**Background**

Clinics lend out walking aids to people whose legs have become weak. A therapist needs a powered exoskeleton for the hips and legs that adds effort to the wearer's own steps and to rising from a chair. A specialist maker will place it with clinics through rehabilitation dealers. It is a premium product, built about 100 times a year. The maker has a general workshop for metal, assembly and electronics, and regional suppliers for castings, forgings, sheet metal, plastics, printing, textiles, coatings and circuit boards.

**Goals**

- Add up to 42 N m at each hip and knee, following the wearer's muscle signals from snap electrodes.
- Assist at up to 180°/s at the hip and 240°/s at the knee.
- Allow 100° of flexion at hip and knee, 15° of hip extension and a straight knee. The ankle follows the foot 15° up and 35° down.
- Run for one hour at a mean draw of 90 W.
- Carry its own weight to the ground. The wearer keeps the balance.

**Constraints**

- This frame size fits thigh and shank lengths of 400 to 440 mm, set to within 10 mm, thighs 140 to 170 mm across and calves 100 to 120 mm.
- Wearers weigh up to 80 kg.
- Mass with batteries: at most 14 kg.
- At hip and knee it takes at most 100 mm beside the leg, so that the arms can swing.
- The clinics' chargers take 25.9 V lithium packs, which must come off without tools.
- One press stops all drives, even if one switching element has failed. Unpowered joints can be bent by hand.
- No power cable hangs along the legs.
- No closing gap within a finger's reach falls below 25 mm.
- Use indoors and in light rain.
- ISO 13482, and IEC 60601-1 for the electrode side.

# The design

**What the brief loads**

- A peak of 42 N m reaches the wearer through cuffs and belt. Both hips together pull the belt, 175 mm above them, with 84,000/175 = 480 N.
- The thigh cuff can sit at three heights and sees 42,000/185 = 227 N to 42,000/145 = 290 N. The shank cuff has one place and sees 42,000/108 = 389 N. If it sat 40 mm higher, it would see 42,000/68 = 618 N.
- The 100 mm beside the leg is the hardest limit. It decides the drive.

**1. A drive on each joint**

A screw actuator along the link would be slimmer at the joint. On a 50 mm crank it needs 840 N at best, and twice that at the ends of a 120° swing, where the lever has halved. It would also fill the part of the link that must change length. I put one flat drive on each hip and knee axis, the same for all four apart from its end stops. The ankle stays passive.

**2. A flat strain-wave drive**

- With one 10:1 planetary stage at 90%, the motor would have to give 42/9 = 4.7 N m. More stages would use up the width.
- A size 20 strain-wave set of 100:1 at 70% needs 0.6 N m. A 70 mm frameless motor with 0.04 N m/A gives that at 15 A, and 0.32 N m at 8 A, which is 22 N m at the joint. The reducer's repeated-peak rating must be confirmed above 42 N m when it is bought.
- At 240°/s the motor turns at 4,000 rpm, where its back-EMF is 419 × 0.04 = 17 V.
- A 50 × 66 × 8 mm crossed-roller bearing carries the output alone. Housing and hub end 0.2 mm short of the parts screwed to them, so both its rings are clamped.
- The arm's neck is 11 × 29.6 mm. In the plane of swing it sees 42,000/(11 × 29.6²/6) = 26 MPa. Side loads are harder on it, so it is 7075.
- There is no brake, because an unpowered joint must move.

**3. Ends of travel in metal**

The controller stops hip and knee at 100° of flexion and the hip at 20° of extension. A 7075 block on two 6 mm dowels stands 5° beyond. In knee extension the metal is at 6°. Urethane pads, 2.4 mm proud, meet the arm first. One housing has dowel holes for both hands, and the block is turned over.

**4. Links that slide and index**

Exchangeable links would mean rethreading the cable at each fitting. Instead a 29.6 mm bar slides in a 30 mm channel from 400 to 450 mm. Two countersunk M6 screws clamp it, and their cones drop into seats every 10 mm, so the setting doesn't depend on friction. At the longest setting 64 mm of bar remain in the channel. Clamped hinges above hip and ankle set the leg's lean, 8° each way.

**5. Holding the limb**

A full ring would have to be pulled over the foot. Each cuff is a padded quarter shell of 4 mm 7075 outside and behind the limb, and a 50 mm strap closes it inside and in front. The belt is looped through slots in a 5 mm back plate.

**6. Weight to the ground**

- A 12 mm pin in two steel-backed PTFE bushes forms the ankle. Two 5 mm pins in arc slots stop it at 20° up and 40° down.
- A bracket outside the shoe is screwed to a 3 mm stainless plate in the sole. In roll the plate yields at 84 × 3²/6 × 215 MPa = 27 N m.
- At that moment the bushes see 27,000/(12 × 15²/6) = 60 MPa, of 140 allowed, so the plate gives before they do. The clamped hinge above the ankle may slip to its stop earlier still, which is to be tested.

**7. Cables through the joints**

- An outside cable needs a free loop at every joint. One 4 mm trunk runs through the waist tube, down the hip arm and up a 7 mm tube in the hollow drive. Over the motor its wires lie in a slack spiral of 2.25 turns with 325° of play. The hip uses 120°.
- Inside the sleeve one oval turn gives about 80 mm for the 50 mm of length setting.
- A thin lead goes on to the load sensors in the shoe.

**8. Supply, signals and stopping**

- Two packs of 25.9 V and 2.1 Ah hold 109 Wh. Each feeds the leg on its side through a 20 A fuse and a relay, and takes back its braking energy.
- The stop button opens both relays and also removes the gate supply of all four drivers, so a welded relay doesn't keep a leg alive.
- The amplifiers sit in the hip blocks, near the muscles. They float behind an isolated converter and optocouplers.
- Control case and batteries hang behind the waist. The case is closed on top, and the batteries have a lip over the dock's rim.

**Making, at 100 units a year**

- Drive housings, arms, ankle sliders, yokes, hip and shoe brackets: milled aluminium. There are 100 to 400 of each, too few for forging dies.
- Motor cases, hubs and rotor parts: turned. They share one axis, and the air gap depends on it.
- Channels: sawn from extrusion and hard anodised. The bar's clearance allows for the extrusion's tolerance.
- Waist frame: bent box tube. Cuffs, back plate and sole plates: laser cut, then rolled or bent.
- Drive covers, tail covers, joint caps and sleeves: moulded ABS. One mould serves 400 pieces a year, and the open ends are sloped or drafted for it.
- Hip blocks, controller case, docks, battery cases and ankle caps: printed PA12, painted. At 100 to 200 a year, with undercuts, a mould wouldn't pay.
- Bought: motors, reducers, bearings, encoders, packs, stop button, key panel, bushes and screws.

**Assembly and service**

1. Fit output bearing, ring, dowels and stop block to the housing, then hub, flexspline and circular spline.
2. Build end plate, bearings, shaft, magnet ring and wave generator as one set. Lower it in and close it with the O-ring and motor case.
3. Add angle sensor, spool, cable guide, arm, channel and driver. Run the drive in and set its zero.
4. Slip each sleeve over its bar, slide the bars in, thread the trunk at full length and lay its spiral and oval turn. Then push the sleeves up, close the covers and fit the locks.
5. Build the waist, hang both legs on their hinges, plug in and fit the hip blocks.
6. Add feet, cuffs, lumbar pad, belt and batteries. Sweep every joint at both length limits.

A driver board is reached by removing four cover screws; at some cuff heights the cuff comes off first. A trunk takes longer, because the plugs of its far end are soldered on after threading.

**Check against the brief**

- 42 N m: to be tested. The motor gives it at 70% gear efficiency, but the reducer's peak rating is still open. Supply current limits both joints of a leg at full torque to about 90°/s for 5 s.
- Muscle signals: four electrode pairs on each thigh pick them up. That the drives follow them isn't shown; it needs the control software, which isn't in the model yet, and trials on wearers.
- Speed: to be tested under load. An empty pack of 21 V gives 300°/s unloaded, so a brisk free swing may be held back.
- Range: met, with 100° of flexion, 20° of hip extension, a knee that passes straight, and 20° up and 40° down at the ankle.
- One hour: 109 Wh/90 W = 1.2 h, met with new packs if the mean draw holds. Each leg has only its own pack's 54 Wh, so the draw of an uneven gait has to be measured. Packs must be replaced before they fall to 90/109 = 83% of their capacity.
- Link lengths: met, 400 to 450 mm, within 5 mm. Limb widths: to be tested on wearers.
- 80 kg wearer: with the frame, 900 N on roughly 15,500 mm² of flat sole is 0.06 MPa when standing. Heel strike loads a smaller area and is to be tested.
- Own weight to the ground: met through bars, ankles and shoes. On one leg, 12 kg at 54 mm give 6.4 N m of roll, of the sole plate's 27. Whether the clamped hinge above the ankle holds that without slipping has to be worked out from its screw's preload.
- Mass: about 12 kg, of 14 allowed. It isn't shown until the weights of all pieces, screws and cables are added up.
- Beside the leg: 61 + 16 + 4 + 8 = 89 mm from the cuff pad's inner face to the top of the cover, of 100 allowed, met.
- Packs: 25.9 V, and a latch that a finger frees with 4 N, so no tool is needed, met. Whether the clinics' chargers fit the four blade contacts has to be asked.
- Stop: two separate cuts, met in layout. Unpowered bending through 100:1 gears: to be tested.
- No hanging power cable: met. Thin electrode leads still loop at the thigh.
- Finger gap: met at hip and knee. At 120° of flexion only about 7 mm would be left between arm and covers, so the metal ends flexion at 105°. The tail covers' near corners are cut back to 40.3 mm from the middle of the arm as it stands there, which leaves 40.3 - 29.6/2 = 25.5 mm. With the thigh at its shortest, its sleeve ends 400 - 320 - 52 = 28 mm from the knee's cover, and about 26 mm from the cover's flank at 105°. A setting of 390 mm would take 10 mm of that. The hip block's lower edge stands 68 + 10 - 52 = 26 mm above the hip's cover, whose flank turns towards the block as the thigh lifts. The edge therefore rises in front, which keeps that gap. The hip arm is 100 mm long for this, because 90 mm would leave 16 mm. The hook for the electrode leads sits high on the block, about 28 mm from the lifted thigh's cover. The ankle is still open: the gaps between its cap, yoke and shoe bracket have to be worked out over the whole swing, and guarded where a finger could be caught.
- Rain and both standards: to be tested.
- Price: not costed.

Other trade-offs: the shank cuff gives up its height setting, because 40 mm higher it would be hard on the calf and might bend. One shell serves both legs, turned over. Its only two holes lie in its middle, so it sits at the same place on either leg and the load stays at 389 N. A hard sideways stumble is a miss, because it bends the sole plate. Its roll moment has to be measured and the plate thickened for it, with ankle pin and bushes strengthened so that the plate still gives first, at the cost of a heavier shoe. The hip blocks stand 325 mm apart, so a broader waist needs a wider frame.

The model that follows doesn't yet have the stronger sole plates, ankle pins and bushes. They hold up its release, because a stumble could injure the wearer.

design.py (build123d, millimetres) builds the pieces and their assembly, and ends with product, the parts list, where each made piece names the folder of its shop programs. Its other words: bodies: what moves as one, the first standing still; joins: how the copies of a body hold; joints: a tree, each at 0 in the pose drawn; stops: copies that meet at the end of a range; couples: gears, screws, belts and cables; cables: drawn only; order: each copy with the way it comes from, and how far; show: about six seconds of the product at work; bends: pressed aside as the other moves; yearly: how many are made in a year; spec: the ratings, loads, sizes and flows of such a product; drives: what moves each axis; balances: it walks, flies, swims or balances. Part 1 of 4:

FILE: design.py
"""Powered lower-body walking exoskeleton: four flat strain-wave drives, two passive ankles, four sliding links.

The wearer faces -x and has the left side at -y. Leg pieces are drawn about their joint: x runs down the link,
z along the joint's axis away from the wearer. Waist pieces are drawn about a point just above the middle between the hips.
"""
from functools import cache
from math import atan2, cos, degrees, hypot, radians, sin, tan

from build123d import *


# ---- Skeleton
THIGH, SHANK, ANKLE_H = 400, 410, 90
LINK_MIN, LINK_MAX = 400, 450
HIP_Y = 200  # the hip's fitting hinge, from the middle
HIP_FIT, ANKLE_FIT = 90, 38  # fitting hinges above the waist pieces' point, and above the ankle
HIP_SINK = 10  # the hips lie this far under the waist pieces' point, which leaves a finger room between hip block and cover
HIP_ARM_L = HIP_FIT + HIP_SINK  # from the fitting hinge to the hip
FIT_RANGE, LEAN = 8, 5
FLEXION, HIP_EXTENSION, KNEE_EXTENSION, OVERRUN = 100, 20, 6, 5
TOE_UP, TOE_DOWN = 20, 40
LEFT, RIGHT = -1, 1
SIDES = (LEFT, RIGHT)
STRIDE = {LEFT: (14, -1, 2), RIGHT: (-14, 2, 10)}  # flexion of hip, knee and ankle
HIP_Z = 893.66  # the waist pieces' point above the ground

# ---- Drive
RATIO, RATED, PEAK = 100, 22, 42  # N m at the joint: 70% of the motor's 0.32 and 0.6
DRIVE_D = 88
ROLLER_ID, ROLLER_OD, ROLLER_Z0, ROLLER_Z1 = 50, 66, 4, 12  # crossed roller bearing RA5008
PINCH = 0.2  # housing and hub end this short of the parts screwed to them, which so clamp the bearing's rings (8 +0/-0.12 wide)
HOUSING_Z0, ARM_SEAT_Z = ROLLER_Z0 + PINCH, 1
RING_T, RING_ID, RING_R = 3, 61, 38.5
RING_ANGLES = (0, 60, 112, 180, -112, -60)
DOWEL_M6, SEAT_P7 = 0.01, -0.015  # a hardened dowel, and the reamed hole into which it is pressed
STOP_R0, STOP_R1, STOP_T, STOP_D, STOP_L = 28, 43, 10, 6, 24  # the block between the arm's two ends of travel, and its dowels
STOP_PIN_ANGLES, STOP_BOLT_ANGLES = (13, -98), (0, -60, -112)
STOP_Z0 = ROLLER_Z0 - RING_T - STOP_T
BUFFER_X, BUFFER_W, BUFFER_T, BUFFER_H, BUFFER_PROUD = 33, 10, 9, 7, 2.4  # a pad takes 2 J over its travel, and ends at 55 N m
HUB_Z0, HUB_COLLAR_D, HUB_COLLAR_Z, HUB_BOSS_D, HUB_PILOT_D, HUB_MOUTH_D, HUB_MOUTH_L = ARM_SEAT_Z + PINCH, 54, 13.5, 32, 14, 16, 5
ARM_PCD, FLEX_PCD, SPLINE_PCD, DOWEL_D, DOWEL_L = 40, 24, 62, 4, 12
FLEX_Z0, FLEX_BOSS_Z, FLEX_D = 14, 16, 51
SPLINE_D, SPLINE_Z0, SPLINE_Z1 = 70, 22, 28  # strain wave set, size 20
WAVE_Z0 = 22.8
HOUSING_TOP, HOUSING_BORE = 31, 55
SEAL_CORD, SEAL_ID, SEAL_W, SEAL_DEPTH = 1.5, 72, 2, 1.15
PLATE_TOP, PLATE_BOSS_D, PLATE_RELIEF_D, PLATE_LIP_D, PLATE_SEAT_Z = 33, 28, 54, 21, 30
PLATE_RIM_ID, PLATE_RIM_TOP = 68.2, 35  # the plate centres in the housing, and its rim centres the motor case
BALL_ID, BALL_OD, BALL_W = 12, 24, 6  # bearing 6901
BALL_TOP = PLATE_SEAT_Z + 2 * BALL_W
SHAFT_Z0, SHAFT_BORE, SHAFT_FLAT, SHAFT_COLLAR_D, CLIP_D, CLIP_T = 20, 8, 5.3, 15, 10, 1.2
ROTOR_ID, ROTOR_OD, STATOR_ID, WINDING_D = 32, 44, 45, 66
MOTOR_Z0, STACK_Z0, STACK_Z1, MOTOR_Z1 = 33.5, 36.5, 42.5, 45.5
ROTOR_Z0, ROTOR_SHOULDER_D, SHAFT_HEAD_D, SHAFT_HEAD_Z = STACK_Z0 - 1, 35, 22, MOTOR_Z1 - 1
BELL_D, BELL_FLANGE_Z, BELL_ROOF_Z, BELL_TOP, BELL_R, BELL_NOTCH = 74, 34, 46, 48, 41, 10
BELL_ANGLES = (30, 90, 150, 210, 270, 330)
SENSOR_D, SENSOR_FLANGE_D, SENSOR_TOP = 20, 26, 49
TUBE_D, TUBE_WALL, TUBE_Z0 = 7, 0.5, 7.5
TRUNK, FOOT_LEAD, WIRE, WIRE_BEND = 4, 2, 1.7, 5.2
# Over the motor the trunk's wires lie on edge in a slack spiral, from a spool on the turning tube to a gate in the guide. It has 325 degrees of play.
SPIRAL_R0, SPIRAL_R1, SPIRAL_TURNS, SPIRAL_Z = 12.2, 23.5, 2.25, 50.2
SPOOL_Z0, SPOOL_TOP, SPOOL_BORE, SPOOL_MOUTH = 45, 55.4, 4.2, 8
GUIDE_D, GUIDE_WALL, GUIDE_TOP, GUIDE_W, GATE_X, GATE_Y, SENSOR_LEAD_Y = 52, 1.5, 54.6, 8, 29, -7, 6
TAIL_Z0, TAIL_Z1, TAIL_END, TAIL_HALF, STEP_X = 8, 18, 131, 23, 50
EAR = (56, 30)
EAR_D, POST_D, POST_TOP = 10, 8, 24
POSTS = [(x, y) for x in (84, 126) for y in (-17.5, 17.5)]
LINK_BOLTS = [(x, y) for x in (63, 113) for y in (-9.5, 9.5)]
DRIVER_X0, DRIVER_X1, DRIVER_HALF, BOARD_T = 62, 144, 24, 1.6

# ---- Links
BAR_W, BAR_Z0, BAR_Z1, NECK_END = 29.6, -8, 6, 48  # the bar slides in the channel as extruded, 30 +-0.25
BAR_MID = (BAR_Z0 + BAR_Z1) / 2
ARM_D, ARM_HEAD_Z, NECK_Z0, NECK_STEP = 54, -4, -11, 56  # head and neck are deeper towards the wearer, for side loads
GROOVE_W, GROOVE_Z, SLIDER_END = 6, -5, 199
CHANNEL_X0, CHANNEL_X1, CHANNEL_W, CHANNEL_WALL, CHANNEL_Z0, CHANNEL_Z1 = 54, 315, 38, 4, -9, 10
WEB_Z = CHANNEL_Z1 - CHANNEL_WALL
NOTCH_X, NOTCH_W = 302, 8  # the cable's way from the sleeve into the slider
# In the sleeve the cable lies in one oval turn, which gives 80 mm as it shortens. A clip holds it ahead of the turn, a grip in the knee arm behind it
# In hip arm and knee arm alike, the grip holds the trunk down in the groove, clear of the bearing ring that turns over it
SLACK_X0, SLACK_X1, SLACK_R, CLIP_X, GRIP_X, GRIP_L = 196, 236, 14, 188, -55, 10
P_CLIP_W, P_CLIP_T, P_CLIP_REACH = 8, 1, 7.5  # reach: from the screw to the cable
# Length lock: two countersunk M6 screws clamp the bar, and their cones index it every 10 mm
LOCK_X, LOCK_PITCH, INDEX, LOCK_L, LOCK_W, LOCK_T = 275, 30, 10, 44, 15, 6
LOCK_TURNS, LOCK_OUT = 3.5, 8  # turns that free the bar, and that take a screw out
SLOT_NEAR = LINK_MIN - LOCK_X - LOCK_PITCH // 2
SLOT_FAR = LINK_MAX - LOCK_X + LOCK_PITCH // 2
PITCH, CUFF_PLATE_L = 20, 36  # of a cuff's two screws
HIP_SEAT, ANKLE_SEAT = 17, 12  # half the length on which a fitting hinge stops
LUG_W, LUG_END = 16, 55
CAP_SCREW_R, HIP_BOLT = 11, 8

# ---- Covers
WALL, RIM_Z, INNER_Z = 2.5, 7, -11
HEAD_R, HEAD_TOP, COVER_END, FULL = 52, 61, 172, 0.78
TEARDROP = [(0, HEAD_R, HEAD_TOP), (20, 50, 60), (40, 45, 57), (60, 38, 51), (76, 33.5, 47.5), (96, 32, 46),
            (150, 29.5, 43), (162, 28, 41), (169, 25.5, 36.5), (COVER_END, 23.5, 32)]  # along, half width, height
TAIL_COVER_X0, TAIL_COVER_FLAT, LOW_SCREW = 49.5, 19.5, (150, 23.5)
FINGER = 25.5  # what a tail cover leaves beside the arm when that meets the metal in flexion
CAP_D, CAP_WALL, CAP_ROUND = 94, 2, 5
SLEEVE_X0, SLEEVE_X1, SLEEVE_W, SLEEVE_TOP, SLEEVE_WALL, SLEEVE_ROUND, SLEEVE_SCREW_X = 176, 320, 49, 35.5, 2, 20, 187
SLEEVE_SPACER, SLEEVE_DRAFT, SLEEVE_NOSE, SHUT_OFF, INSERT_D, RIB = 17, 0.55, 4, 3, 4, 1.3

# ---- Cuffs and straps
# A cuff is a padded quarter shell outside and behind the limb; the strap closes it on the inner side and in front.
# It seats thighs of 130 to 180 across and calves of 95 to 125; span is the strap's distance from the shell's back, as drawn.
BAND, WEBBING, CUFF_T, PAD_T, PAD_OVER, CUFF_Z = 50, 1.5, 4, 8, 3, -16
CUFF_W, CUFF_FRONT, CUFF_REAR, CUFF_WRAP, CUFF_TIP = 62, 33, 11, 90, 18
CUFF_BAR, CUFF_SLOT = 8, 5  # at each end of the shell the webbing goes through a slot and round a bar, and is stitched to itself
CUFF_EAR = 14  # the thigh cuff has three places on its block, and is drawn at the lowest, a drop below the middle one; the shank cuff has one
BLOCK_L, BLOCK_W = 32, 22
CUFF = {"thigh": dict(at=165, drop=PITCH, r=80, span=154, lead=45, lead_r=14), "shank": dict(at=108, drop=0, r=60, span=122, lead=70, lead_r=14)}
LOOP_WIRE, LOOP_SPAN, LOOP_RUN, TAB_RUN, STRAP_LAP = 4, 16, 12, 22, 35
FOLD_R, STRAP_TAIL, EYE_ANGLE, SEAM = 1.6, 105, 25, 0.2

# ---- Ankle and shoe; f is forward of the ankle, d is below it
BRACKET_IN, BRACKET_FACE = -4, 8  # the shoe bracket's faces, from the middle of the link
# Two steel-backed bushes take the foot's sideways moment: 2.2 MPa for each N m, of 140 that they bear
PIN_D, BUSH_OD, BUSH_L, BUSH_FLANGE_D, BUSH_FLANGE_T = 12, 14, 7, 20, 1
BUSH_BOSS_D, BUSH_BOSS_Z = 22, BRACKET_IN - 1  # a boss on the bracket's inner face keeps the bushes' ends apart, so that both seat on their flanges
THRUST_D, THRUST_T, SHIM_D, SHIM_T, END_PLAY, END_WASHER_D, END_WASHER_T = 26, 1, 18, 1, 0.1, 25, 3.5
# The wave washer lies round the shim, which is its stop. Its 110 N give 0.25 N m of friction, which just steadies the empty shoe
WAVE_D, WAVE_ID, WAVE_T, WAVE_FITTED, WAVE_FREE = 26, 19, 0.5, SHIM_T + END_PLAY, 1.55
YOKE_FACE = BAR_MID + BRACKET_FACE + BUSH_FLANGE_T
PIN_END = BAR_MID + BUSH_BOSS_Z - BUSH_FLANGE_T - THRUST_T - WAVE_FITTED
YOKE_TOP, YOKE_HALF, YOKE_EYE_HALF, YOKE_END, YOKE_STEP = 17, 15, 19, 11, -23
ANKLE_STOP_R, ANKLE_STOP_D, ANKLE_STOP_L = 13.5, 5, 16
YOKE_SCREWS = [(-21.5, -11), (-21.5, 11)]
ANKLE_CAP_R, ANKLE_CAP_HALF, ANKLE_CAP_X0, ANKLE_CAP_Z0, ANKLE_CAP_TOP, SKIRT_X = 22, 19.5, -53, -9, 23, -13
BRACKET = [(-19, -17, 16), (11, -17, 16), (31, 10, 2), (25, 16, 4), (28, 28, 8), (56, 50, 20), (74, 77, 7), (67, 84, 4),
           (-38, 84, 8), (-42, 52, 6), (6, 52, 3.5), (6, 16, 3.5), (-19, 16, 14)]  # f, d, radius
STIRRUP_BOLTS, STIRRUP_BOLT_D, PLUG_F, PLUG_Z, SHELF_D = (-26, 6, 38), 60, -5, 2.6, 52
INNER_PLATE = [(-52, 46, 12), (30, 46, 20), (42, 48, 20), (64, 48, 7), (64, 64, 6), (50, 66, 5), (42, 76, 8), (-52, 76, 14)]
INNER_SCREWS, INNER_PLATE_T = [(-30, 58), (28, 61)], 4
STIRRUP_T, STIRRUP_F0, STIRRUP_F1, STIRRUP_H, STIRRUP_SPAN = 3, -38, 46, 23, 99  # it yields at 27 N m of roll
SHOE_Y, SOLE_T, WELT, COLLAR_Z, CLOTH, INSOLE_T = 54, 20, 5, 86, 2, 4
LAST = [(16, 65, -209, 37, 48, 12), (30, 66, -207, 37, 47, 12), (43, 66, -198, 36, 45, 11), (54, 65, -172, 35, 43, 9),
        (64, 63, -134, 34, 39, 6), (75, 61, -96, 32, 35, 3), (90, 59, -54, 30, 30, 0)]  # height, heel, toe, half widths, sway
FLAP_Z, FLAP_X, TREAD_T = 50, -70, 4
THROAT_Z, COLLAR_X, COLLAR_LAP, SOCK_T = 66, -55, 10, 1.5  # the upper is open above the throat, where the flap closes it; the sock lies under the insole
# The load sensors are films under the sock: one is stuck on the sole plate, under the middle of the heel, and one is let into the sole, under the ball
LOAD_CELL_D, LOAD_CELL_T = 18, 0.5
BALL_CELL = (-130, SHOE_Y + 5, SOLE_T - LOAD_CELL_T)
LOAD_CELLS = [(28, SHOE_Y, SOLE_T), BALL_CELL]

# ---- Waist
FRAME_W, FRAME_H, FRAME_WALL, FRAME_ROUND, FRAME_Z = 20, 50, 2.5, 4, 94
MOUTH_X, MOUTH_Y, FRAME_ANGLE, FRAME_LEG, FRAME_R = 34, 182, 40, 62, 130
FRAME_X = MOUTH_X + FRAME_LEG * cos(radians(FRAME_ANGLE)) + FRAME_R * (1 - sin(radians(FRAME_ANGLE)))
FRAME_FLAT = MOUTH_Y - FRAME_LEG * sin(radians(FRAME_ANGLE)) - FRAME_R * cos(radians(FRAME_ANGLE))
TONGUE_L, TONGUE_W = 46, FRAME_W - 2 * FRAME_WALL - 0.3
TONGUE_BOLTS = [(x, z) for x in (10, 38) for z in (-9, 9)]
FORK_W, FORK_FRONT, FORK_REAR, FORK_OUT = BAR_W + 0.08, -24, 27, 8
AMP_X, AMP_L, AMP_HALF, AMP_PITCH, AMP_GAP, AMP_ROOM, AMP_RISE = -3.5, 56, 28, 32, 6, 10, 10
AMP_HOLES = (AMP_X - AMP_PITCH / 2, AMP_X + AMP_PITCH / 2)
AMP_SPOTS = [(x - AMP_X, -AMP_RISE) for x in AMP_HOLES]
HOOD_Z0, HOOD_Z1, HOOD_WALL, HOOD_ROUND = 68, 148, 2, 16
HOOD_Y0 = MOUTH_Y - AMP_GAP - BOARD_T - AMP_ROOM - HOOD_WALL
HOOD_LOW, HOOD_HIGH = (-42, 41, 218), (-38, 35, 214)  # front, rear, outer side
HOOD_RELIEF, HOOD_RELIEF_Y = [(14, HOOD_Z0), (-16, 74), (-43, 84)], 184  # the lower edge rises in front, and leaves a finger room over the lifted thigh
BUTTON_AT, KEYS_AT = (-6, 192), (-1, 185)
HOOD_POSTS, HOOD_POST_L = [(-19.5, 203.5), (21, 203.5)], 35  # two metal posts on the hip bracket's cheeks carry the block
LEAD_CLIP, LEAD_CLIP_DROP = (21, 186), 10  # the electrodes' leads are clipped to a post under the hip bracket
BACK_T, BACK_FLAT, BACK_BEND_R, WING_ANGLE, WING_L = 5, 42, 25, 40, 66
BACK_Z0, WING_Z0, BACK_Z1 = 69, 121, 219
BACK_BOLTS = [(x, z) for x in (-28, 28) for z in (80, 102)]
SPACER_D = 8  # the sleeves that keep the back screws from crushing the tube
FRAME_PORTS = AMP_HOLE, TRUNK_HOLE = (9, 9), (27, 13)  # from the middle, and diameter
BELT_Z, BELT_SIDE_R, BELT_FRONT_R, BELT_SIDE = 165, 32, 105, 40
BELT_SLOT_X, BELT_SLOT_W, BELT_BAR = 35, 5, 8  # from a wing's middle: the slot through which the belt is looped, and the bar beyond it
LUMBAR_T, LUMBAR_WING = 10, 64
STACK_W, STACK_HALF, STACK_IN, CASE_Z = 84, 34, 5, 178  # the two boards, and the height of their middle
PLUG_W, PLUG_L = 10.2, 8  # an XT30 plug, as far as it stands out of its socket
CASE_W, CASE_H, CASE_DROP = STACK_W + 2 * (PLUG_L + 3.5 + WALL), 96, 8  # the case leaves the plugs their room, at the sides and below
CASE_Y0 = -CASE_DROP - CASE_H / 2
STACK_FOOT, STACK_GAP = 7, 22
CASE_DEPTH = STACK_FOOT + 2 * (STACK_GAP + BOARD_T) + WALL
SWITCH_X, SWITCH_Z, SWITCH_W, SWITCH_H = -20, 43, 19, 12.7  # the power switch, under the case
PACK_W, PACK_T, PACK_H, PACK_WALL, DOCK_PLAY = 55.6, 33, 84, 2, 0.4
SWELL, PACK_PAD = 3, (50, 76, 4)  # room on each face of the pack, whose cells grow 3.3 in all, and the foam in it
BATTERY_W, BATTERY_T, BATTERY_H = 60, 45, 88
DRIP, GUTTER = 1.5, 2  # the battery's skirt, and how far the dock's floor lies under the socket's plinth
DOCK_BACK, DOCK_FLOOR, DOCK_H, LATCH_Z, BARB = 6, 12, 64, 46, 2
LATCH_T, LATCH_TRAVEL = 3, 3  # the latch frees at 4 N, and meets a bridge after this travel
DOCK_SCREWS = [(x, z) for x in (-24, 24) for z in (31, 57)]

# ---- Sockets along the boards' edges, and the height of an XT30 or MR30 socket's axis
TRUNK_Y, MOTOR_Y, SENSE_Y, ONWARD_Y, BUS_Y, FOOT_Y, SOCKET_Z = -15.5, 0.3, 16, -9, 3.5, 13, 2.6
TRUNK_PORT, AMP_PORT, KEY_PORT, PACK_PORT = 24, 11, 20, -10
XT30_PITCH = 5
BUS_IN, BUS_PORT = (92, -19.4), (TRUNK_PORT, -20.7)  # the upright sockets for CAN and RUN, on the driver and on the power board

CLEAR = {3: 3.4, 4: 4.5, 5: 5.5, 6: 6.6}
TAP_DRILL = {3: 2.5, 4: 3.3, 5: 4.2, 6: 5.0, 8: 6.8}
LOW = (Align.CENTER, Align.CENTER, Align.MIN)


def polar(r, angles):
    return [(r * cos(radians(a)), r * sin(radians(a))) for a in angles]


def pair(x, pitch=PITCH):
    return [(x - pitch / 2, 0), (x + pitch / 2, 0)]


def mirrored(spot):
    return [(spot[0], -spot[1]), spot]


def fit_face(seat):
    """How far from a fitting hinge's pin the face lies on which its lug stops."""
    return round((BAR_Z1 - BAR_MID) / cos(radians(FIT_RANGE)) + seat * tan(radians(FIT_RANGE)) + 0.005, 2)


EIGHT = [22.5 + 45 * i for i in range(8)]
ARM_BOLTS, FLEX_BOLTS, SPLINE_BOLTS = polar(ARM_PCD / 2, EIGHT), polar(FLEX_PCD / 2, EIGHT), polar(SPLINE_PCD / 2, range(15, 360, 30))
DOWELS = polar(ARM_PCD / 2, (90, 270))
RING_BOLTS, BELL_BOLTS = polar(RING_R, RING_ANGLES), polar(BELL_R, BELL_ANGLES)
# The arm meets a buffer at each of the controller's limits, and the metal of the block OVERRUN further on; in knee extension that is at KNEE_EXTENSION.
# The ends are the arm's headings about the housing. A block is turned over for the other hand, so the housing has its holes both ways.
STOP_ENDS = {"hip": (180 - FLEXION - OVERRUN, HIP_EXTENSION + OVERRUN - 180), "knee": (180 - FLEXION - OVERRUN, KNEE_EXTENSION - 180)}
STOP_PINS, STOP_BOLTS = polar(RING_R, STOP_PIN_ANGLES), polar(RING_R, STOP_BOLT_ANGLES)
STOP_HOLES = [hand for pin in STOP_PINS for hand in mirrored(pin)]
STOP_SEAT, STOP_BORE, STOP_CLEAR = STOP_D + SEAT_P7, STOP_D + 0.05, STOP_D + 0.3  # in the housing, the block and the ring
CAP_SCREWS, LOCK_SCREWS = polar(CAP_SCREW_R, (0, 120, 240)), pair(LOCK_X, LOCK_PITCH)
STACK_HOLES = [(x * (STACK_W / 2 - STACK_IN), y * (STACK_HALF - STACK_IN)) for x in SIDES for y in SIDES]


# ---------------------------------------------------------------- features

def boss(d, z0, z1, spots=((0, 0),), mode=Mode.ADD, plane=Plane.XY):
    with Locations(*[plane.location * Pos(x, y, min(z0, z1)) for x, y in spots]):
        Cylinder(d / 2, abs(z1 - z0), align=LOW, mode=mode)


def hole(d, z0, z1, spots=((0, 0),), plane=Plane.XY):
    boss(d, z0, z1, spots, Mode.SUBTRACT, plane)


def blind_thread(d, face, depth, drilled, spots, plane=Plane.XY):
    """A tapped hole from the face; depth and drilled are signed."""
    hole(d, face, face + depth, spots, plane)
    hole(TAP_DRILL[d], face, face + drilled, spots, plane)


def countersink(d, face, way, spots, plane=Plane.XY):
    """For ISO 10642; way is 1 if the face looks up."""
    with Locations(*[plane.location * Pos(x, y, face) * Rot(90 + 90 * way, 0, 0) for x, y in spots]):
        Cone(1.12 * d, d / 2, 0.62 * d, align=LOW, mode=Mode.SUBTRACT)


def block(xs, ys, zs, mode=Mode.ADD):
    with Locations(tuple((a + b) / 2 for a, b in (xs, ys, zs))):
        Box(*(abs(b - a) for a, b in (xs, ys, zs)), mode=mode)


def slot(w, x0, x1, z0, z1):
    """A slot along x between two centres."""
    with BuildSketch(Plane.XY.offset(z0)) as outline:
        with Locations(((x0 + x1) / 2, 0)):
            SlotCenterToCenter(abs(x1 - x0), w)
    extrude(outline.sketch, z1 - z0, mode=Mode.SUBTRACT)


def rounded(corners, plane=Plane.XY):
    """A polygon of (x, y) or (x, y, radius) corners."""
    spots = [c[:2] for c in corners]
    if sum(a[0] * b[1] - b[0] * a[1] for a, b in zip(spots, spots[1:] + spots[:1])) < 0:
        spots.reverse()
    with BuildSketch(plane) as outline:
        Polygon(*spots, align=None)
        for x, y, *r in corners:
            if r and r[0]:
                fillet(outline.vertices().sort_by_distance((x, y, 0))[0], r[0])
    return outline.sketch


def turned(profile, mode=Mode.ADD):
    """Revolves (diameter, z) corners about z."""
    revolve(rounded([(d / 2, z) for d, z in profile], Plane.XZ), Axis.Z, mode=mode)


def along(path, t, start=(0, 0, 0)):
    """Where the underside of a strip is after each run: a length, or a bend (inner radius, angle). Gives x, z, heading."""
    spots = [start]
    for run in path:
        x, z, a = spots[-1]
        if isinstance(run, tuple):
            r, b = run[0] + t if run[1] > 0 else -run[0], a + run[1]
            spots.append((x + r * (sin(radians(b)) - sin(radians(a))), z - r * (cos(radians(b)) - cos(radians(a))), b))
        else:
            spots.append((x + run * cos(radians(a)), z + run * sin(radians(a)), a))
    return spots


def on_strip(spot):
    return Pos(spot[0], 0, spot[1]) * Rot(0, -spot[2], 0)


def strip(path, t, start=(0, 0, 0)):
    """The edge view of a bent strip, in the XZ plane."""
    spots = along(path, t, start)
    side = lambda s, up: (s[0] - up * sin(radians(s[2])), s[1] + up * cos(radians(s[2])))
    with BuildSketch(Plane.XZ) as outline:
        with BuildLine():
            for run, a, b in zip(path, spots, spots[1:]):
                for up in (0, t):
                    if isinstance(run, tuple):
                        ThreePointArc(side(a, up), side(along([(run[0], run[1] / 2)], t, a)[1], up), side(b, up))
                    else:
                        Line(side(a, up), side(b, up))
            for end in (spots[0], spots[-1]):
                Line(side(end, 0), side(end, t))
        make_face()
    return outline.sketch


def smooth(rows, count):
    """Rows at even steps on a curve through the given ones that starts level and never overshoots."""
    steps = [hypot(b[0] - a[0], max(abs(v - u) for u, v in zip(a[1:], b[1:]))) for a, b in zip(rows, rows[1:])]
    rates = [[(v - u) / h for u, v in zip(a, b)] for a, b, h in zip(rows, rows[1:], steps)]
    slopes = [[1, 0, 0], *([2 * p * q / (p + q) if p * q > 0 else 0 for p, q in zip(a, b)] for a, b in zip(rates, rates[1:])), rates[-1]]
    out = []
    for i in range(count):
        s, k = i * sum(steps) / (count - 1), 0
        while k < len(steps) - 1 and s > steps[k]:
            s, k = s - steps[k], k + 1
        t, h = s / steps[k], steps[k]
        out.append(tuple((1 + 2 * t) * (1 - t) ** 2 * a + t * (1 - t) ** 2 * h * p + t * t * (3 - 2 * t) * b + t * t * (t - 1) * h * q
                         for a, b, p, q in zip(rows[k], rows[k + 1], slopes[k], slopes[k + 1])))
    return out


def arch(x, half, crown, flat=0.0, half_only=False):
    """A cover's section across the link, standing on the rim: two full quarter curves, with 2 degrees of draft."""
    rise = crown - RIM_Z
    quarter = lambda s: [(s * half, RIM_Z), (s * (half - 0.035 * FULL * abs(rise)), RIM_Z + FULL * rise), (s * (flat + FULL * (half - flat)), crown), (s * flat, crown)]
    with BuildSketch(Plane.YZ.offset(x)) as section:
        with BuildLine():
            Bezier(*quarter(1))
            if half_only:
                Polyline((0, crown), (0, RIM_Z), (half, RIM_Z))
            else:
                if flat:
                    Line((flat, crown), (-flat, crown))
                Bezier(*quarter(-1))
                Line((-half, RIM_Z), (half, RIM_Z))
        make_face()
    return section.sketch


@cache
def teardrop_rows(wall):
    rows = smooth(TEARDROP, 26)
    near = [(rows[max(k - 1, 0)], rows[min(k + 1, len(rows) - 1)]) for k in range(len(rows))]
    return [(r[0], *(r[i] - wall * (hypot(1, (b[i] - a[i]) / (b[0] - a[0])) if r[0] else 1) for i in (1, 2))) for r, (a, b) in zip(rows, near)]


@cache
def teardrop(wall=0.0):
    """The outer cover's skin, or the room that lies a wall inside it."""
    rows = teardrop_rows(wall)
    with BuildPart() as skin:
        loft([arch(*row) for row in rows])
        revolve(arch(*rows[0], half_only=True), Axis.Z, 180)
    return skin.part


@cache
def tail_skin(wall=0.0):
    with BuildPart() as skin:
        loft([arch(x, half, INNER_Z + wall, TAIL_COVER_FLAT) for x, half, _ in teardrop_rows(wall)[5:]])
    return skin.part


# ---------------------------------------------------------------- drive

def tail_outline():
    """The housing's tail, with the two ears that carry the covers."""
    ear_x, ear_y = EAR[0] + EAR_D / 2, EAR[1] + EAR_D / 2
    half = [(0, ear_y, 0), (ear_x, ear_y, EAR_D / 2), (ear_x + 3, TAIL_HALF, 5.5), (TAIL_END, TAIL_HALF, 5)]
    with BuildSketch() as outline:
        add(rounded(half + [(x, -y, r) for x, y, r in reversed(half)]))
        Circle(DRIVE_D / 2)
        fillet([v for v in outline.vertices() if abs(hypot(v.X, v.Y) - DRIVE_D / 2) < 0.01 and abs(abs(v.Y) - ear_y) < 0.01], 8)
    return outline.sketch


def link_step():
    """The step in the tail that locates the link."""
    seat = CHANNEL_W / 2 + 0.2
    return rounded([(x, y, 4) for x, y in ((STEP_X, -seat), (TAIL_END + 5, -seat), (TAIL_END + 5, seat), (STEP_X, seat))])


@cache
def make_drive_housing():
    with BuildPart() as part:
        extrude(Pos(0, 0, TAIL_Z0) * tail_outline(), TAIL_Z1 - TAIL_Z0)
        boss(DRIVE_D, HOUSING_Z0, HOUSING_TOP)
        boss(POST_D, TAIL_Z1, POST_TOP, POSTS)
        extrude(Pos(0, 0, TAIL_Z0) * link_step(), CHANNEL_Z1 - TAIL_Z0, mode=Mode.SUBTRACT)
        turned([(0, HOUSING_Z0), (ROLLER_OD + 0.8, HOUSING_Z0), (ROLLER_OD, HOUSING_Z0 + 0.4), (ROLLER_OD, ROLLER_Z1), (RING_ID, ROLLER_Z1),
                (RING_ID, ROLLER_Z1 + 1), (HOUSING_BORE, ROLLER_Z1 + 1), (HOUSING_BORE, SPLINE_Z0), (SPLINE_D, SPLINE_Z0),
                (SPLINE_D, HOUSING_TOP - 0.3), (SPLINE_D + 0.6, HOUSING_TOP), (0, HOUSING_TOP)], Mode.SUBTRACT)
        turned([(SEAL_ID, HOUSING_TOP), (SEAL_ID, HOUSING_TOP - SEAL_DEPTH), (SEAL_ID + 2 * SEAL_W, HOUSING_TOP - SEAL_DEPTH), (SEAL_ID + 2 * SEAL_W, HOUSING_TOP)], Mode.SUBTRACT)
        blind_thread(3, HOUSING_Z0, 8, 9.5, RING_BOLTS)
        blind_thread(3, SPLINE_Z0, -6.8, -7.6, SPLINE_BOLTS)
        blind_thread(3, HOUSING_TOP, -8, -9.5, BELL_BOLTS)
        hole(STOP_SEAT, HOUSING_Z0, STOP_Z0 + STOP_L + 1, STOP_HOLES)
        hole(5, TAIL_Z0, TAIL_Z1, LINK_BOLTS + pair(CUFF["shank"]["at"]))
        blind_thread(3, POST_TOP, -7.5, -9, POSTS)
        hole(CLEAR[3], TAIL_Z0, TAIL_Z1, mirrored(EAR))
    return part.part


@cache
def make_bearing_ring():
    with BuildPart() as part:
        boss(DRIVE_D, 0, RING_T)
        hole(RING_ID, 0, RING_T)
        hole(STOP_CLEAR, 0, RING_T, STOP_HOLES)
        hole(CLEAR[3], 0, RING_T, RING_BOLTS)
        countersink(3, RING_T, 1, RING_BOLTS)
    return part.part


BUFFER_FLOOR, BUFFER_ROOM = BAR_W / 2 - BUFFER_PROUD + BUFFER_T, 2.1


def stop_outline(joint):
    """What the arm leaves of a ring between its two ends of travel; each end has a rebate for its buffer, with room for it to bulge."""
    near = BUFFER_X - BUFFER_W / 2 - BUFFER_ROOM
    with BuildSketch() as outline:
        Circle(STOP_R1)
        Circle(STOP_R0, mode=Mode.SUBTRACT)
        for end, way in zip(STOP_ENDS[joint], SIDES):
            add(Rot(0, 0, end + 180) * arm_outline(DRIVE_D), mode=Mode.SUBTRACT)
            add(Rot(0, 0, end) * rounded([(near, 0), (near, way * BUFFER_FLOOR, BUFFER_ROOM), (DRIVE_D, way * BUFFER_FLOOR), (DRIVE_D, 0)]), mode=Mode.SUBTRACT)
    return outline.faces().sort_by_distance((RING_R, 0, 0))[0]


def stop_block(joint):
    half = STOP_T / 2
    with BuildPart() as part:
        extrude(stop_outline(joint), half, both=True)
        hole(STOP_BORE, -half, half, STOP_PINS)
        hole(CLEAR[3], -half, half, STOP_BOLTS)
        for way in SIDES:
            countersink(3, way * half, way, STOP_BOLTS)
    return part.part


@cache
def make_hip_stop():
    return stop_block("hip")


@cache
def make_knee_stop():
    return stop_block("knee")


HUB_OUTSIDE = [(ROLLER_ID - 0.84, HUB_Z0), (ROLLER_ID - 0.04, HUB_Z0 + 0.4), (ROLLER_ID - 0.04, ROLLER_Z0 - 0.5), (ROLLER_ID, ROLLER_Z0), (ROLLER_ID, ROLLER_Z1),
               (HUB_COLLAR_D, ROLLER_Z1), (HUB_COLLAR_D, HUB_COLLAR_Z), (HUB_BOSS_D, HUB_COLLAR_Z), (HUB_BOSS_D, FLEX_Z0), (HUB_PILOT_D - 0.03, FLEX_Z0),
               (HUB_PILOT_D - 0.03, FLEX_BOSS_Z - 0.4), (HUB_PILOT_D - 0.83, FLEX_BOSS_Z)]
TUBE_SEAT_D, HUB_BORE = TUBE_D + 0.03, 6.2  # the tube is bonded in, down on a shoulder
TUBE_SEAT = [(TUBE_SEAT_D + 0.8, FLEX_BOSS_Z), (TUBE_SEAT_D, FLEX_BOSS_Z - 0.4), (TUBE_SEAT_D, TUBE_Z0), (HUB_BORE, TUBE_Z0)]


@cache
def make_output_hub():
    with BuildPart() as part:
        turned(HUB_OUTSIDE + TUBE_SEAT + [(HUB_BORE, HUB_Z0 + HUB_MOUTH_L), (HUB_MOUTH_D, HUB_Z0 + HUB_MOUTH_L), (HUB_MOUTH_D, HUB_Z0)])
        hole(4, HUB_Z0, FLEX_Z0, ARM_BOLTS + FLEX_BOLTS)
        hole(DOWEL_D, HUB_Z0, FLEX_Z0, DOWELS)
    return part.part


@cache
def make_cable_tube():
    with BuildPart() as part:
        boss(TUBE_D, TUBE_Z0, SENSOR_TOP)
        hole(TUBE_D - 2 * TUBE_WALL, TUBE_Z0, SENSOR_TOP)
    return part.part


PLATE_D, BALL_SEAT = SPLINE_D - 0.03, BALL_OD + 0.03  # the bearings are set in retaining compound
PLATE_OUTSIDE = [(PLATE_D - 0.6, SPLINE_Z1), (PLATE_D, SPLINE_Z1 + 0.3), (PLATE_D, PLATE_RIM_TOP - 0.3), (PLATE_D - 0.6, PLATE_RIM_TOP),
                 (PLATE_RIM_ID, PLATE_RIM_TOP), (PLATE_RIM_ID, PLATE_TOP), (PLATE_BOSS_D, PLATE_TOP), (PLATE_BOSS_D, BALL_TOP)]
PLATE_INSIDE = [(BALL_SEAT + 0.8, BALL_TOP), (BALL_SEAT, BALL_TOP - 0.4), (BALL_SEAT, PLATE_SEAT_Z), (PLATE_LIP_D, PLATE_SEAT_Z), (PLATE_LIP_D, SPLINE_Z1 + 0.8),
                (PLATE_RELIEF_D, SPLINE_Z1 + 0.8), (PLATE_RELIEF_D, SPLINE_Z1)]


@cache
def make_bearing_plate():
    with BuildPart() as part:
        turned(PLATE_OUTSIDE + PLATE_INSIDE)
        hole(CLEAR[3], SPLINE_Z1, PLATE_TOP, SPLINE_BOLTS)
        hole(6, PLATE_TOP - 3, PLATE_TOP, SPLINE_BOLTS)
    return part.part


CLIP_Z = WAVE_Z0 - CLIP_T - 0.2  # end play for the bearings' widths
SHAFT_OUTSIDE = [(BALL_ID - 0.8, SHAFT_Z0), (BALL_ID, SHAFT_Z0 + 0.4), (BALL_ID, BALL_TOP), (SHAFT_COLLAR_D, BALL_TOP), (SHAFT_COLLAR_D, SHAFT_HEAD_Z),
                 (SHAFT_HEAD_D, SHAFT_HEAD_Z), (SHAFT_HEAD_D, MOTOR_Z1)]


@cache
def make_rotor_shaft():
    with BuildPart() as part:
        turned(SHAFT_OUTSIDE + [(SHAFT_BORE, MOTOR_Z1), (SHAFT_BORE, SHAFT_Z0)])
        turned([(CLIP_D, CLIP_Z - 0.05), (20, CLIP_Z - 0.05), (20, CLIP_Z + CLIP_T), (CLIP_D, CLIP_Z + CLIP_T)], Mode.SUBTRACT)
        block((SHAFT_FLAT, BALL_ID), (-6, 6), (SHAFT_Z0, PLATE_SEAT_Z - 0.5), Mode.SUBTRACT)  # drives the wave generator
    return part.part


# The rotor hub is bonded under the shaft's head, and the magnet ring on the hub, down on its shoulder.
ROTOR_SEAT, ROTOR_HUB_BORE, ROTOR_CUP = ROTOR_ID - 0.05, SHAFT_COLLAR_D + 0.04, PLATE_BOSS_D + 1
ROTOR_HUB_OUTSIDE = [(ROTOR_SEAT - 0.8, SHAFT_HEAD_Z), (ROTOR_SEAT, SHAFT_HEAD_Z - 0.4), (ROTOR_SEAT, ROTOR_Z0), (ROTOR_SHOULDER_D, ROTOR_Z0), (ROTOR_SHOULDER_D, ROTOR_Z0 - 1)]
ROTOR_HUB_INSIDE = [(ROTOR_CUP, ROTOR_Z0 - 1), (ROTOR_CUP, STACK_Z1), (ROTOR_HUB_BORE, STACK_Z1), (ROTOR_HUB_BORE, SHAFT_HEAD_Z - 0.3), (ROTOR_HUB_BORE + 0.6, SHAFT_HEAD_Z)]


@cache
def make_rotor_hub():
    with BuildPart() as part:
        turned(ROTOR_HUB_OUTSIDE + ROTOR_HUB_INSIDE)
    return part.part


BELL_BORE = SPLINE_D + 0.1  # the stator is bonded in
BELL_OUTSIDE = [(DRIVE_D, HOUSING_TOP), (DRIVE_D, BELL_FLANGE_Z), (BELL_D, BELL_FLANGE_Z), (BELL_D, BELL_TOP - 1), (BELL_D - 2, BELL_TOP)]
BELL_INSIDE = [(SENSOR_D + 0.1, BELL_TOP), (SENSOR_D + 0.1, BELL_ROOF_Z), (WINDING_D + 1, BELL_ROOF_Z), (WINDING_D + 1, STACK_Z1), (BELL_BORE, STACK_Z1),
               (BELL_BORE, HOUSING_TOP + 0.3), (BELL_BORE + 0.6, HOUSING_TOP)]


@cache
def make_motor_case():
    with BuildPart() as part:
        turned(BELL_OUTSIDE + BELL_INSIDE)
        hole(CLEAR[3], HOUSING_TOP, BELL_FLANGE_Z, BELL_BOLTS)
        slot(BELL_NOTCH, WINDING_D / 2, DRIVE_D / 2, STACK_Z1 + 0.5, BELL_TOP)  # the motor's leads
    return part.part


WIRE_SLOT, SPOOL_D, GUIDE_ID = WIRE + 0.2, 2 * SPIRAL_R0 - WIRE - 0.1, GUIDE_D - 2 * GUIDE_WALL
# The wires leave the spool's middle along x, and bend into the spiral; they bend out of it again into the gate.
SPOOL_RUN = ((SPIRAL_R0 - WIRE_BEND) ** 2 - WIRE_BEND ** 2) ** 0.5
GATE_RUN = ((SPIRAL_R1 + WIRE_BEND) ** 2 - (GATE_Y - WIRE_BEND) ** 2) ** 0.5
SPOOL_ANGLE, GATE_ANGLE = degrees(atan2(WIRE_BEND, SPOOL_RUN)), degrees(atan2(GATE_Y - WIRE_BEND, GATE_RUN))


def wire_slot(start, y, bend, end):
    """The way of the wires on edge: along x, and round one bend that ends on the spiral."""
    with BuildSketch(Plane.XY.offset(SPIRAL_Z)) as way:
        with Locations(((start + bend) / 2, y)):
            Rectangle(abs(bend - start), WIRE_SLOT)
        with BuildLine(mode=Mode.PRIVATE) as arc:
            TangentArc((bend, y), end, tangent=(bend - start, 0))
        SlotArc(arc.line.edge(), WIRE_SLOT)
    extrude(way.sketch, SPOOL_TOP + 1 - SPIRAL_Z, mode=Mode.SUBTRACT)


@cache
def make_trunk_spool():
    """Bonded in the tube, whose edge it bushes. The wires are laid into its slot, and turn with it."""
    spigot, flange = TUBE_D - 2 * TUBE_WALL - 0.2, SENSOR_FLANGE_D - 0.6
    with BuildPart() as part:
        turned([(SPOOL_BORE, SPOOL_Z0), (spigot, SPOOL_Z0), (spigot, SENSOR_TOP), (11, SENSOR_TOP), (11, SENSOR_TOP + 0.4), (flange, SENSOR_TOP + 0.4), (flange, SPIRAL_Z),
                (SPOOL_D, SPIRAL_Z), (SPOOL_D, SPOOL_TOP), (SPOOL_MOUTH, SPOOL_TOP), (SPOOL_MOUTH, SPIRAL_Z), (SPOOL_BORE + 1, SPIRAL_Z - 0.3), (SPOOL_BORE, SENSOR_TOP + 0.2)])
        wire_slot(0, 0, SPOOL_RUN, polar(SPIRAL_R0, [SPOOL_ANGLE])[0])
    return part.part


@cache
def make_trunk_guide():
    """The tray in which the spiral lies; bonded round the angle sensor and keyed in the motor case's notch. Its gate holds the wires."""
    with BuildPart() as part:
        boss(GUIDE_D, BELL_TOP, GUIDE_TOP)
        block((0, GATE_X), (GATE_Y - GUIDE_W / 2, GATE_Y + GUIDE_W / 2), (BELL_TOP, GUIDE_TOP))
        block((0, WINDING_D / 2), (-GUIDE_W / 2, GUIDE_W / 2), (BELL_TOP, BELL_TOP + 1.5))
        boss(BELL_NOTCH - 0.4, BELL_TOP - 1, BELL_TOP + 1.5, [(WINDING_D / 2, 0)])
        hole(GUIDE_ID, SPIRAL_Z, GUIDE_TOP)
        hole(SENSOR_FLANGE_D + 0.4, BELL_TOP, SPIRAL_Z)
        block((8, GUIDE_D), (SENSOR_LEAD_Y - 0.8, SENSOR_LEAD_Y + 0.8), (BELL_TOP, BELL_TOP + 1.4), Mode.SUBTRACT)
        wire_slot(GATE_X + 1, GATE_Y, GATE_RUN, polar(SPIRAL_R1, [GATE_ANGLE])[0])
    return part.part


def board(x0, x1, half, holes):
    with BuildPart() as part:
        extrude(rounded([(x0, -half, 2), (x1, -half, 2), (x1, half, 2), (x0, half, 2)]), BOARD_T)
        hole(3.2, 0, BOARD_T, holes)
    return part.part


@cache
def make_driver_board():
    return board(DRIVER_X0, DRIVER_X1, DRIVER_HALF, POSTS)


# ---------------------------------------------------------------- links

def arm_outline(length):
    with BuildSketch() as outline:
        add(rounded([(0, -BAR_W / 2), (0, BAR_W / 2), (-length, BAR_W / 2, 3), (-length, -BAR_W / 2, 3)]))
        Circle(ARM_D / 2)
        fillet([v for v in outline.vertices() if v.X < 0 and abs(hypot(v.X, v.Y) - ARM_D / 2) < 0.01], 8)
    return outline.sketch


def output_arm(length):
    """What hip arm and knee arm share: the flange on the hub, a flat neck under the housing, and the stem."""
    extrude(Pos(0, 0, NECK_Z0) * arm_outline(length), BAR_Z1 - NECK_Z0)
    block((-NECK_END, ARM_D), (-ARM_D, ARM_D), (0, BAR_Z1), Mode.SUBTRACT)
    block((-length, -NECK_STEP), (-ARM_D, ARM_D), (NECK_Z0, BAR_Z0), Mode.SUBTRACT)
    boss(ARM_D, 0, ROLLER_Z0)
    hole(ROLLER_ID, ARM_SEAT_Z, ROLLER_Z0)
    hole(CLEAR[4], NECK_Z0, ARM_SEAT_Z, ARM_BOLTS)
    hole(7.5, NECK_Z0, ARM_HEAD_Z, ARM_BOLTS)
    hole(DOWEL_D + 0.05, NECK_Z0, ARM_SEAT_Z, DOWELS)
    hole(3, NECK_Z0, ARM_SEAT_Z, CAP_SCREWS)


LOCK_SEATS = [(-x, 0) for x in range(SLOT_NEAR, SLOT_FAR + 1, INDEX)]
LOCK_SLOT = CLEAR[6], -SLOT_NEAR - (CLEAR[6] - 6) / 2, -SLOT_FAR + (CLEAR[6] - 6) / 2


def lock_slot():
    """A row of seats for the lock screws' cones; the slot's ends stop the slider at the shortest and the longest link."""
    slot(*LOCK_SLOT, BAR_Z0, BAR_Z1)
    for seat in LOCK_SEATS:
        countersink(6, BAR_Z0, -1, [seat])


HIP_ARM_END, HIP_GROOVE_END = HIP_ARM_L + HIP_SEAT + 2, HIP_ARM_L - 10
ACROSS = Plane(origin=(0, 0, BAR_MID), x_dir=(1, 0, 0), z_dir=(0, 1, 0))  # the fitting hinges' axis is its z


@cache
def make_hip_arm():
    with BuildPart() as part:
        output_arm(HIP_ARM_END)
        block((-HIP_ARM_END, -HIP_ARM_L - 9), (-BAR_W, BAR_W), (0, BAR_Z1), Mode.SUBTRACT)  # the trunk bends over this step
        slot(GROOVE_W, 0, -HIP_GROOVE_END, GROOVE_Z, BAR_Z1)
        hole(HIP_BOLT + 0.3, -BAR_W, BAR_W, [(-HIP_ARM_L, 0)], ACROSS)
    return part.part


@cache
def make_knee_arm():
    with BuildPart() as part:
        output_arm(SLIDER_END)
        slot(GROOVE_W, 0, -SLOT_NEAR - 5, GROOVE_Z, BAR_Z1)
        lock_slot()
    return part.part


LUG_TIP, SLIDER_GROOVE_END = ANKLE_FIT - ANKLE_SEAT - 2, 58


def slider_outline():
    half = [(-LUG_TIP, LUG_W / 2 - 0.05, 2), (-LUG_END, LUG_W / 2 - 0.05, 4), (-LUG_END - 6, BAR_W / 2, 3), (-SLIDER_END, BAR_W / 2, 3)]
    return rounded(half + [(x, -y, r) for x, y, r in reversed(half)])


@cache
def make_ankle_slider():
    with BuildPart() as part:
        extrude(Pos(0, 0, BAR_Z0) * slider_outline(), BAR_Z1 - BAR_Z0)
        slot(GROOVE_W, -SLIDER_GROOVE_END, -SLOT_NEAR - 5, GROOVE_Z, BAR_Z1)
        lock_slot()
        hole(5.3, -BAR_W, BAR_W, [(-ANKLE_FIT, 0)], ACROSS)
    return part.part


CHANNEL_HOLES = LINK_BOLTS + pair(CUFF["shank"]["at"]) + pair(CUFF["thigh"]["at"])
CLIP_SCREW = (CLIP_X, P_CLIP_REACH - SLACK_R)


@cache
def make_link_channel():
    half = CHANNEL_W / 2
    with BuildPart() as part:
        block((CHANNEL_X0, CHANNEL_X1), (-half, half), (CHANNEL_Z0, CHANNEL_Z1))
        block((CHANNEL_X0, CHANNEL_X1), (CHANNEL_WALL - half, half - CHANNEL_WALL), (CHANNEL_Z0, WEB_Z), Mode.SUBTRACT)
        hole(CLEAR[5], WEB_Z, CHANNEL_Z1, CHANNEL_HOLES)
        hole(CLEAR[6], WEB_Z, CHANNEL_Z1, LOCK_SCREWS)
        hole(3, WEB_Z, CHANNEL_Z1, [(SLEEVE_SCREW_X, 0), CLIP_SCREW])
        slot(NOTCH_W, NOTCH_X, CHANNEL_X1 + NOTCH_W, WEB_Z, CHANNEL_Z1)
    return part.part


def nut_plate(length, d, pitch):
    with BuildPart() as part:
        with BuildSketch():
            RectangleRounded(length, LOCK_W, 3)
        extrude(amount=LOCK_T)
        hole(d, 0, LOCK_T, pair(0, pitch))
    return part.part


@cache
def make_lock_plate():
    return nut_plate(LOCK_L, 6, LOCK_PITCH)


@cache
def make_cuff_plate():
    return nut_plate(CUFF_PLATE_L, 5, PITCH)


# ---------------------------------------------------------------- covers

def cone(d0, d1, z0, z1, spots, mode=Mode.ADD):
    with Locations(*[(x, y, z0) for x, y in spots]):
        Cone(d0 / 2, d1 / 2, z1 - z0, align=LOW, mode=mode)


def lean_end(x, way, turn=0):
    """Trims a cover's open end, which leans back from the rim so that the mould shuts on a slope"""
    back = way * HEAD_TOP * tan(radians(SHUT_OFF))
    wedge = [(x, RIM_Z), (x - back, RIM_Z + HEAD_TOP), (x + way * 60, RIM_Z + HEAD_TOP), (x + way * 60, RIM_Z - HEAD_TOP), (x - back, RIM_Z - HEAD_TOP)]
    extrude(Rot(0, 0, turn) * rounded(wedge, Plane.XZ), 2 * HEAD_R, both=True, mode=Mode.SUBTRACT)


def clear_arm(wall=0.0):
    """Cuts a tail cover's near corners back, along the arm as it meets the metal in flexion, for either hand"""
    for way in SIDES:
        lean_end(BAR_W / 2 + FINGER + wall, -1, way * (STOP_ENDS["hip"][0] - 90))


@cache
def drive_cover_skin():
    with BuildPart() as skin:
        add(teardrop())
        lean_end(COVER_END, 1)
    return skin.part


@cache
def make_drive_cover():
    bosses = ((EAR, TAIL_Z1, 21), (LOW_SCREW, RIM_Z, 22))  # spot, tip, cored depth
    with BuildPart() as posts:
        for (x, y), tip, _ in bosses:
            cone(7, 8.2, tip, HEAD_TOP, mirrored((x, y)))
            for s in SIDES:
                extrude(rounded([(x - 0.7, tip + 1), (x + 0.7, tip + 1), (x + 1.1, HEAD_TOP), (x - 1.1, HEAD_TOP)], Plane.XZ.offset(-s * y)), 12, dir=(0, s, 0))
        add(teardrop(WALL / 2), mode=Mode.INTERSECT)
    with BuildPart() as part:
        add(drive_cover_skin())
        add(teardrop(WALL), mode=Mode.SUBTRACT)
        add(posts.part)
        for spot, tip, depth in bosses:
            hole(INSERT_D, tip, tip + 4.5, mirrored(spot))
            cone(INSERT_D, INSERT_D - 0.5, tip + 4.5, tip + depth, mirrored(spot), Mode.SUBTRACT)
    return part.part


EAR_HEAD_Z, LOW_HEAD_Z = 4, -1


@cache
def tail_cover_skin():
    with BuildPart() as skin:
        add(tail_skin())
        lean_end(TAIL_COVER_X0, -1)
        clear_arm()
        lean_end(COVER_END, 1)
    return skin.part

def tail_wells(mode=Mode.SUBTRACT):
    """The wells in which the cover screws' heads sit."""
    for spot, seat in ((EAR, EAR_HEAD_Z), (LOW_SCREW, LOW_HEAD_Z)):
        cone(6.5, 6, INNER_Z - 1, seat, mirrored(spot), mode)


@cache
def make_tail_cover():
    with BuildPart() as posts:
        cone(9.8, 9, INNER_Z, RIM_Z, mirrored(EAR))
        cone(9.2, 8.4, INNER_Z, RIM_Z, mirrored(LOW_SCREW))
        add(tail_skin(1), mode=Mode.INTERSECT)
    with BuildPart() as room:
        add(tail_skin(CHANNEL_Z0 - INNER_Z))
        lean_end(TAIL_COVER_X0 + WALL, -1)  # a blunt end wall faces the arm
        clear_arm(WALL)
    with BuildPart() as part:
        add(tail_cover_skin())
        add(room.part, mode=Mode.SUBTRACT)
        add(posts.part)
        boss(9, RIM_Z, TAIL_Z0, mirrored(EAR))
        cone(CLEAR[3], CLEAR[3] + 0.2, LOW_HEAD_Z, TAIL_Z0, mirrored(EAR) + mirrored(LOW_SCREW), Mode.SUBTRACT)
        tail_wells()
        for cuff in CUFF.values():  # windows for the cuff block, at the thigh's and the shank's place
            with BuildSketch(Plane.XY.offset(INNER_Z - 1)):
                with Locations((cuff["at"], 0)):
                    RectangleRounded(BLOCK_L + 1, BLOCK_W + 1, 3.5)
            extrude(amount=5, mode=Mode.SUBTRACT)
    return part.part


CAP_Z0, CAP_Z1 = NECK_Z0 - CAP_WALL, RIM_Z - 1


@cache
def cap_skin(wall=0.0):
    r, z0 = CAP_D / 2 - wall, CAP_Z0 + wall
    with BuildPart() as skin:
        revolve(rounded([(0, z0), (r - (CAP_Z1 - z0) * tan(radians(SHUT_OFF)), z0, CAP_ROUND - wall), (r, CAP_Z1), (0, CAP_Z1)], Plane.XZ), Axis.Z)
    return skin.part


@cache
def make_joint_cap():
    half = BAR_W / 2 + 0.5
    with BuildPart() as part:
        add(cap_skin())
        add(cap_skin(CAP_WALL), mode=Mode.SUBTRACT)
        extrude(rounded([(-half, NECK_Z0), (half, NECK_Z0), (half + 0.5, CAP_Z1), (-half - 0.5, CAP_Z1)], Plane.YZ), -CAP_D, mode=Mode.SUBTRACT)
        hole(CLEAR[3], CAP_Z0, NECK_Z0, CAP_SCREWS)
    return part.part


SLEEVE_FLOOR = WEB_Z - SLEEVE_SPACER


@cache
def sleeve_skin(wall=0.0):
    """The sizes hold at the sleeve's screw; it narrows down the link."""
    def section(x):
        inset = wall + (x - SLEEVE_SCREW_X) * tan(radians(SLEEVE_DRAFT))
        half, z0, z1 = SLEEVE_W / 2 - inset, SLEEVE_FLOOR - SLEEVE_WALL + inset, SLEEVE_TOP - inset
        return rounded([(-half, z0, 6 - inset), (half, z0, 6 - inset), (half, z1, SLEEVE_ROUND - inset), (-half, z1, SLEEVE_ROUND - inset)], Plane.YZ.offset(x))
    with BuildPart() as skin:
        loft([section(SLEEVE_X0), section(SLEEVE_X1 - wall)], ruled=True)
        fillet(skin.faces().sort_by(Axis.X)[-1].edges(), SLEEVE_NOSE - wall)
    return skin.part


def sleeve_windows(z0, mode=Mode.SUBTRACT):
    """For the cuff block, the length lock's screws and the sleeve's own"""
    with BuildSketch(Plane.XY.offset(z0)) as windows:
        with Locations((SLEEVE_X0, 0)):
            Rectangle(CUFF["thigh"]["at"] + BLOCK_L / 2 + 1 - SLEEVE_X0, BLOCK_W + 2, align=(Align.MIN, Align.CENTER))
        with Locations((LOCK_X, 0)):
            SlotCenterToCenter(LOCK_PITCH, 15)
        with Locations((SLEEVE_SCREW_X, 0)):
            Circle(CLEAR[3] / 2)
    extrude(windows.sketch, CHANNEL_Z0 - z0, mode=mode)


def sleeve_ribs(x, side):
    """Three ribs in section; they bear on the channel's flank, back and leg at its lower end"""
    less, flank, wall = (CHANNEL_X1 - x) * tan(radians(SLEEVE_DRAFT)), CHANNEL_W / 2, SLEEVE_W / 2 - SLEEVE_WALL - 0.6
    spans = [(flank + less, wall, less, RIB - less), (flank - 2 + less, wall, CHANNEL_Z1 + less, CHANNEL_Z1 + RIB - less),
             (flank - 3.5 + less, flank - 3.5 + RIB - less, SLEEVE_FLOOR + 0.6, CHANNEL_Z0 - less)]
    return [rounded([(side * y0, z0), (side * y1, z0), (side * y1, z1), (side * y0, z1)], Plane.YZ.offset(x)) for y0, y1, z0, z1 in spans]


@cache
def make_link_sleeve():
    with BuildPart() as ribs:
        for side in SIDES:
            for ends in zip(sleeve_ribs(CHANNEL_X1 - 16, side), sleeve_ribs(SLEEVE_X1, side)):
                loft(ends, ruled=True)
        add(sleeve_skin(SLEEVE_WALL / 2), mode=Mode.INTERSECT)
    with BuildPart() as part:
        add(sleeve_skin())
        add(sleeve_skin(SLEEVE_WALL), mode=Mode.SUBTRACT)
        block((CHANNEL_X1, SLEEVE_X1), (-BAR_W / 2 - 0.5, BAR_W / 2 + 0.5), (BAR_Z0 - 0.5, BAR_Z1 + 0.5), Mode.SUBTRACT)  # the bar's way out
        add(ribs.part)
        sleeve_windows(CUFF_Z)
    return part.part


# ---------------------------------------------------------------- cuffs and straps
# They are drawn as strips: x runs to the rear, y across the band, z towards the leg.

def cuff_path(limb, inside=0, over=0):
    """The shell, or what lies so far inside it and reaches over its edges."""
    return [CUFF_FRONT + CUFF_REAR + over, (CUFF[limb]["r"] - inside, CUFF_WRAP), CUFF_TIP + over]


def cuff_tip(limb):
    return along(cuff_path(limb), CUFF_T, (-CUFF_FRONT, 0, 0))[-1]


CUFF_BOLTS = [(0, k * PITCH / 2) for k in (-3, -1, 1, 3)]
# Thickness, how far inside the shell, how far over its edges, holes for the screws. Their heads lie deep in the pad's holes.
SHELL, PAD = (CUFF_T, 0, 0, CLEAR[5]), (PAD_T, PAD_T, PAD_OVER, 10.5)


def cuff_seat(limb, over=0):
    """The flat part of a cuff; the thigh's has an ear up and down the link."""
    ear, tip, edge = CUFF_EAR / 2 + over, CUFF_BOLTS[-1][1] + CUFF_EAR / 2 + over, CUFF_W / 2 + over
    ears = [(-ear, edge, 1.5), (-ear, tip, 4), (ear, tip, 4), (ear, edge, 0 if over else 1.5)] if CUFF[limb]["drop"] else []
    half = [(-CUFF_FRONT - over, edge, 4), *ears, (CUFF_REAR, edge, 0)]
    return rounded(half + [(x, -y, r) for x, y, r in reversed(half)])


def webbing_slot(end, way, plane=Plane.XY):
    """The slot behind the bar at one end of a shell."""
    near, far, half = end + way * CUFF_BAR, end + way * (CUFF_BAR + CUFF_SLOT), BAND / 2 + 1
    return rounded([(near, -half, 1), (far, -half, 1), (far, half, 1), (near, half, 1)], plane)


def cuff(limb, t, inside, over, bolt_d):
    path = cuff_path(limb, inside, over)[1:]
    tip = Plane(on_strip(along(path, t, (CUFF_REAR, 0, 0))[-1]))
    with BuildPart() as part:
        extrude(cuff_seat(limb, over), t)
        extrude(strip(path, t, (CUFF_REAR, 0, 0)), CUFF_W / 2 + over, both=True)
        fillet(part.edges().filter_by(Axis.X).group_by(Axis.Z)[-1], 4)
        hole(bolt_d, 0, t, CUFF_BOLTS if CUFF[limb]["drop"] else CUFF_BOLTS[1:-1])
        if not inside:
            extrude(webbing_slot(-CUFF_FRONT, 1), t, mode=Mode.SUBTRACT)
            extrude(webbing_slot(0, -1, tip), t, mode=Mode.SUBTRACT)
    return part.part


def band(path, t, width=BAND):
    """Webbing or foam, bent along a path."""
    with BuildPart() as part:
        extrude(strip(path, t), width / 2, both=True)
    return part.part


def closing(gap, angle):
    """The two bends and the run between them by which a loop's layers, a gap apart, come together: the run, and the length of it all."""
    a, bends = radians(angle), 2 * FOLD_R + WEBBING
    run = (gap - SEAM - bends * (1 - cos(a))) / sin(a)
    return run, bends * sin(a) + run * cos(a)
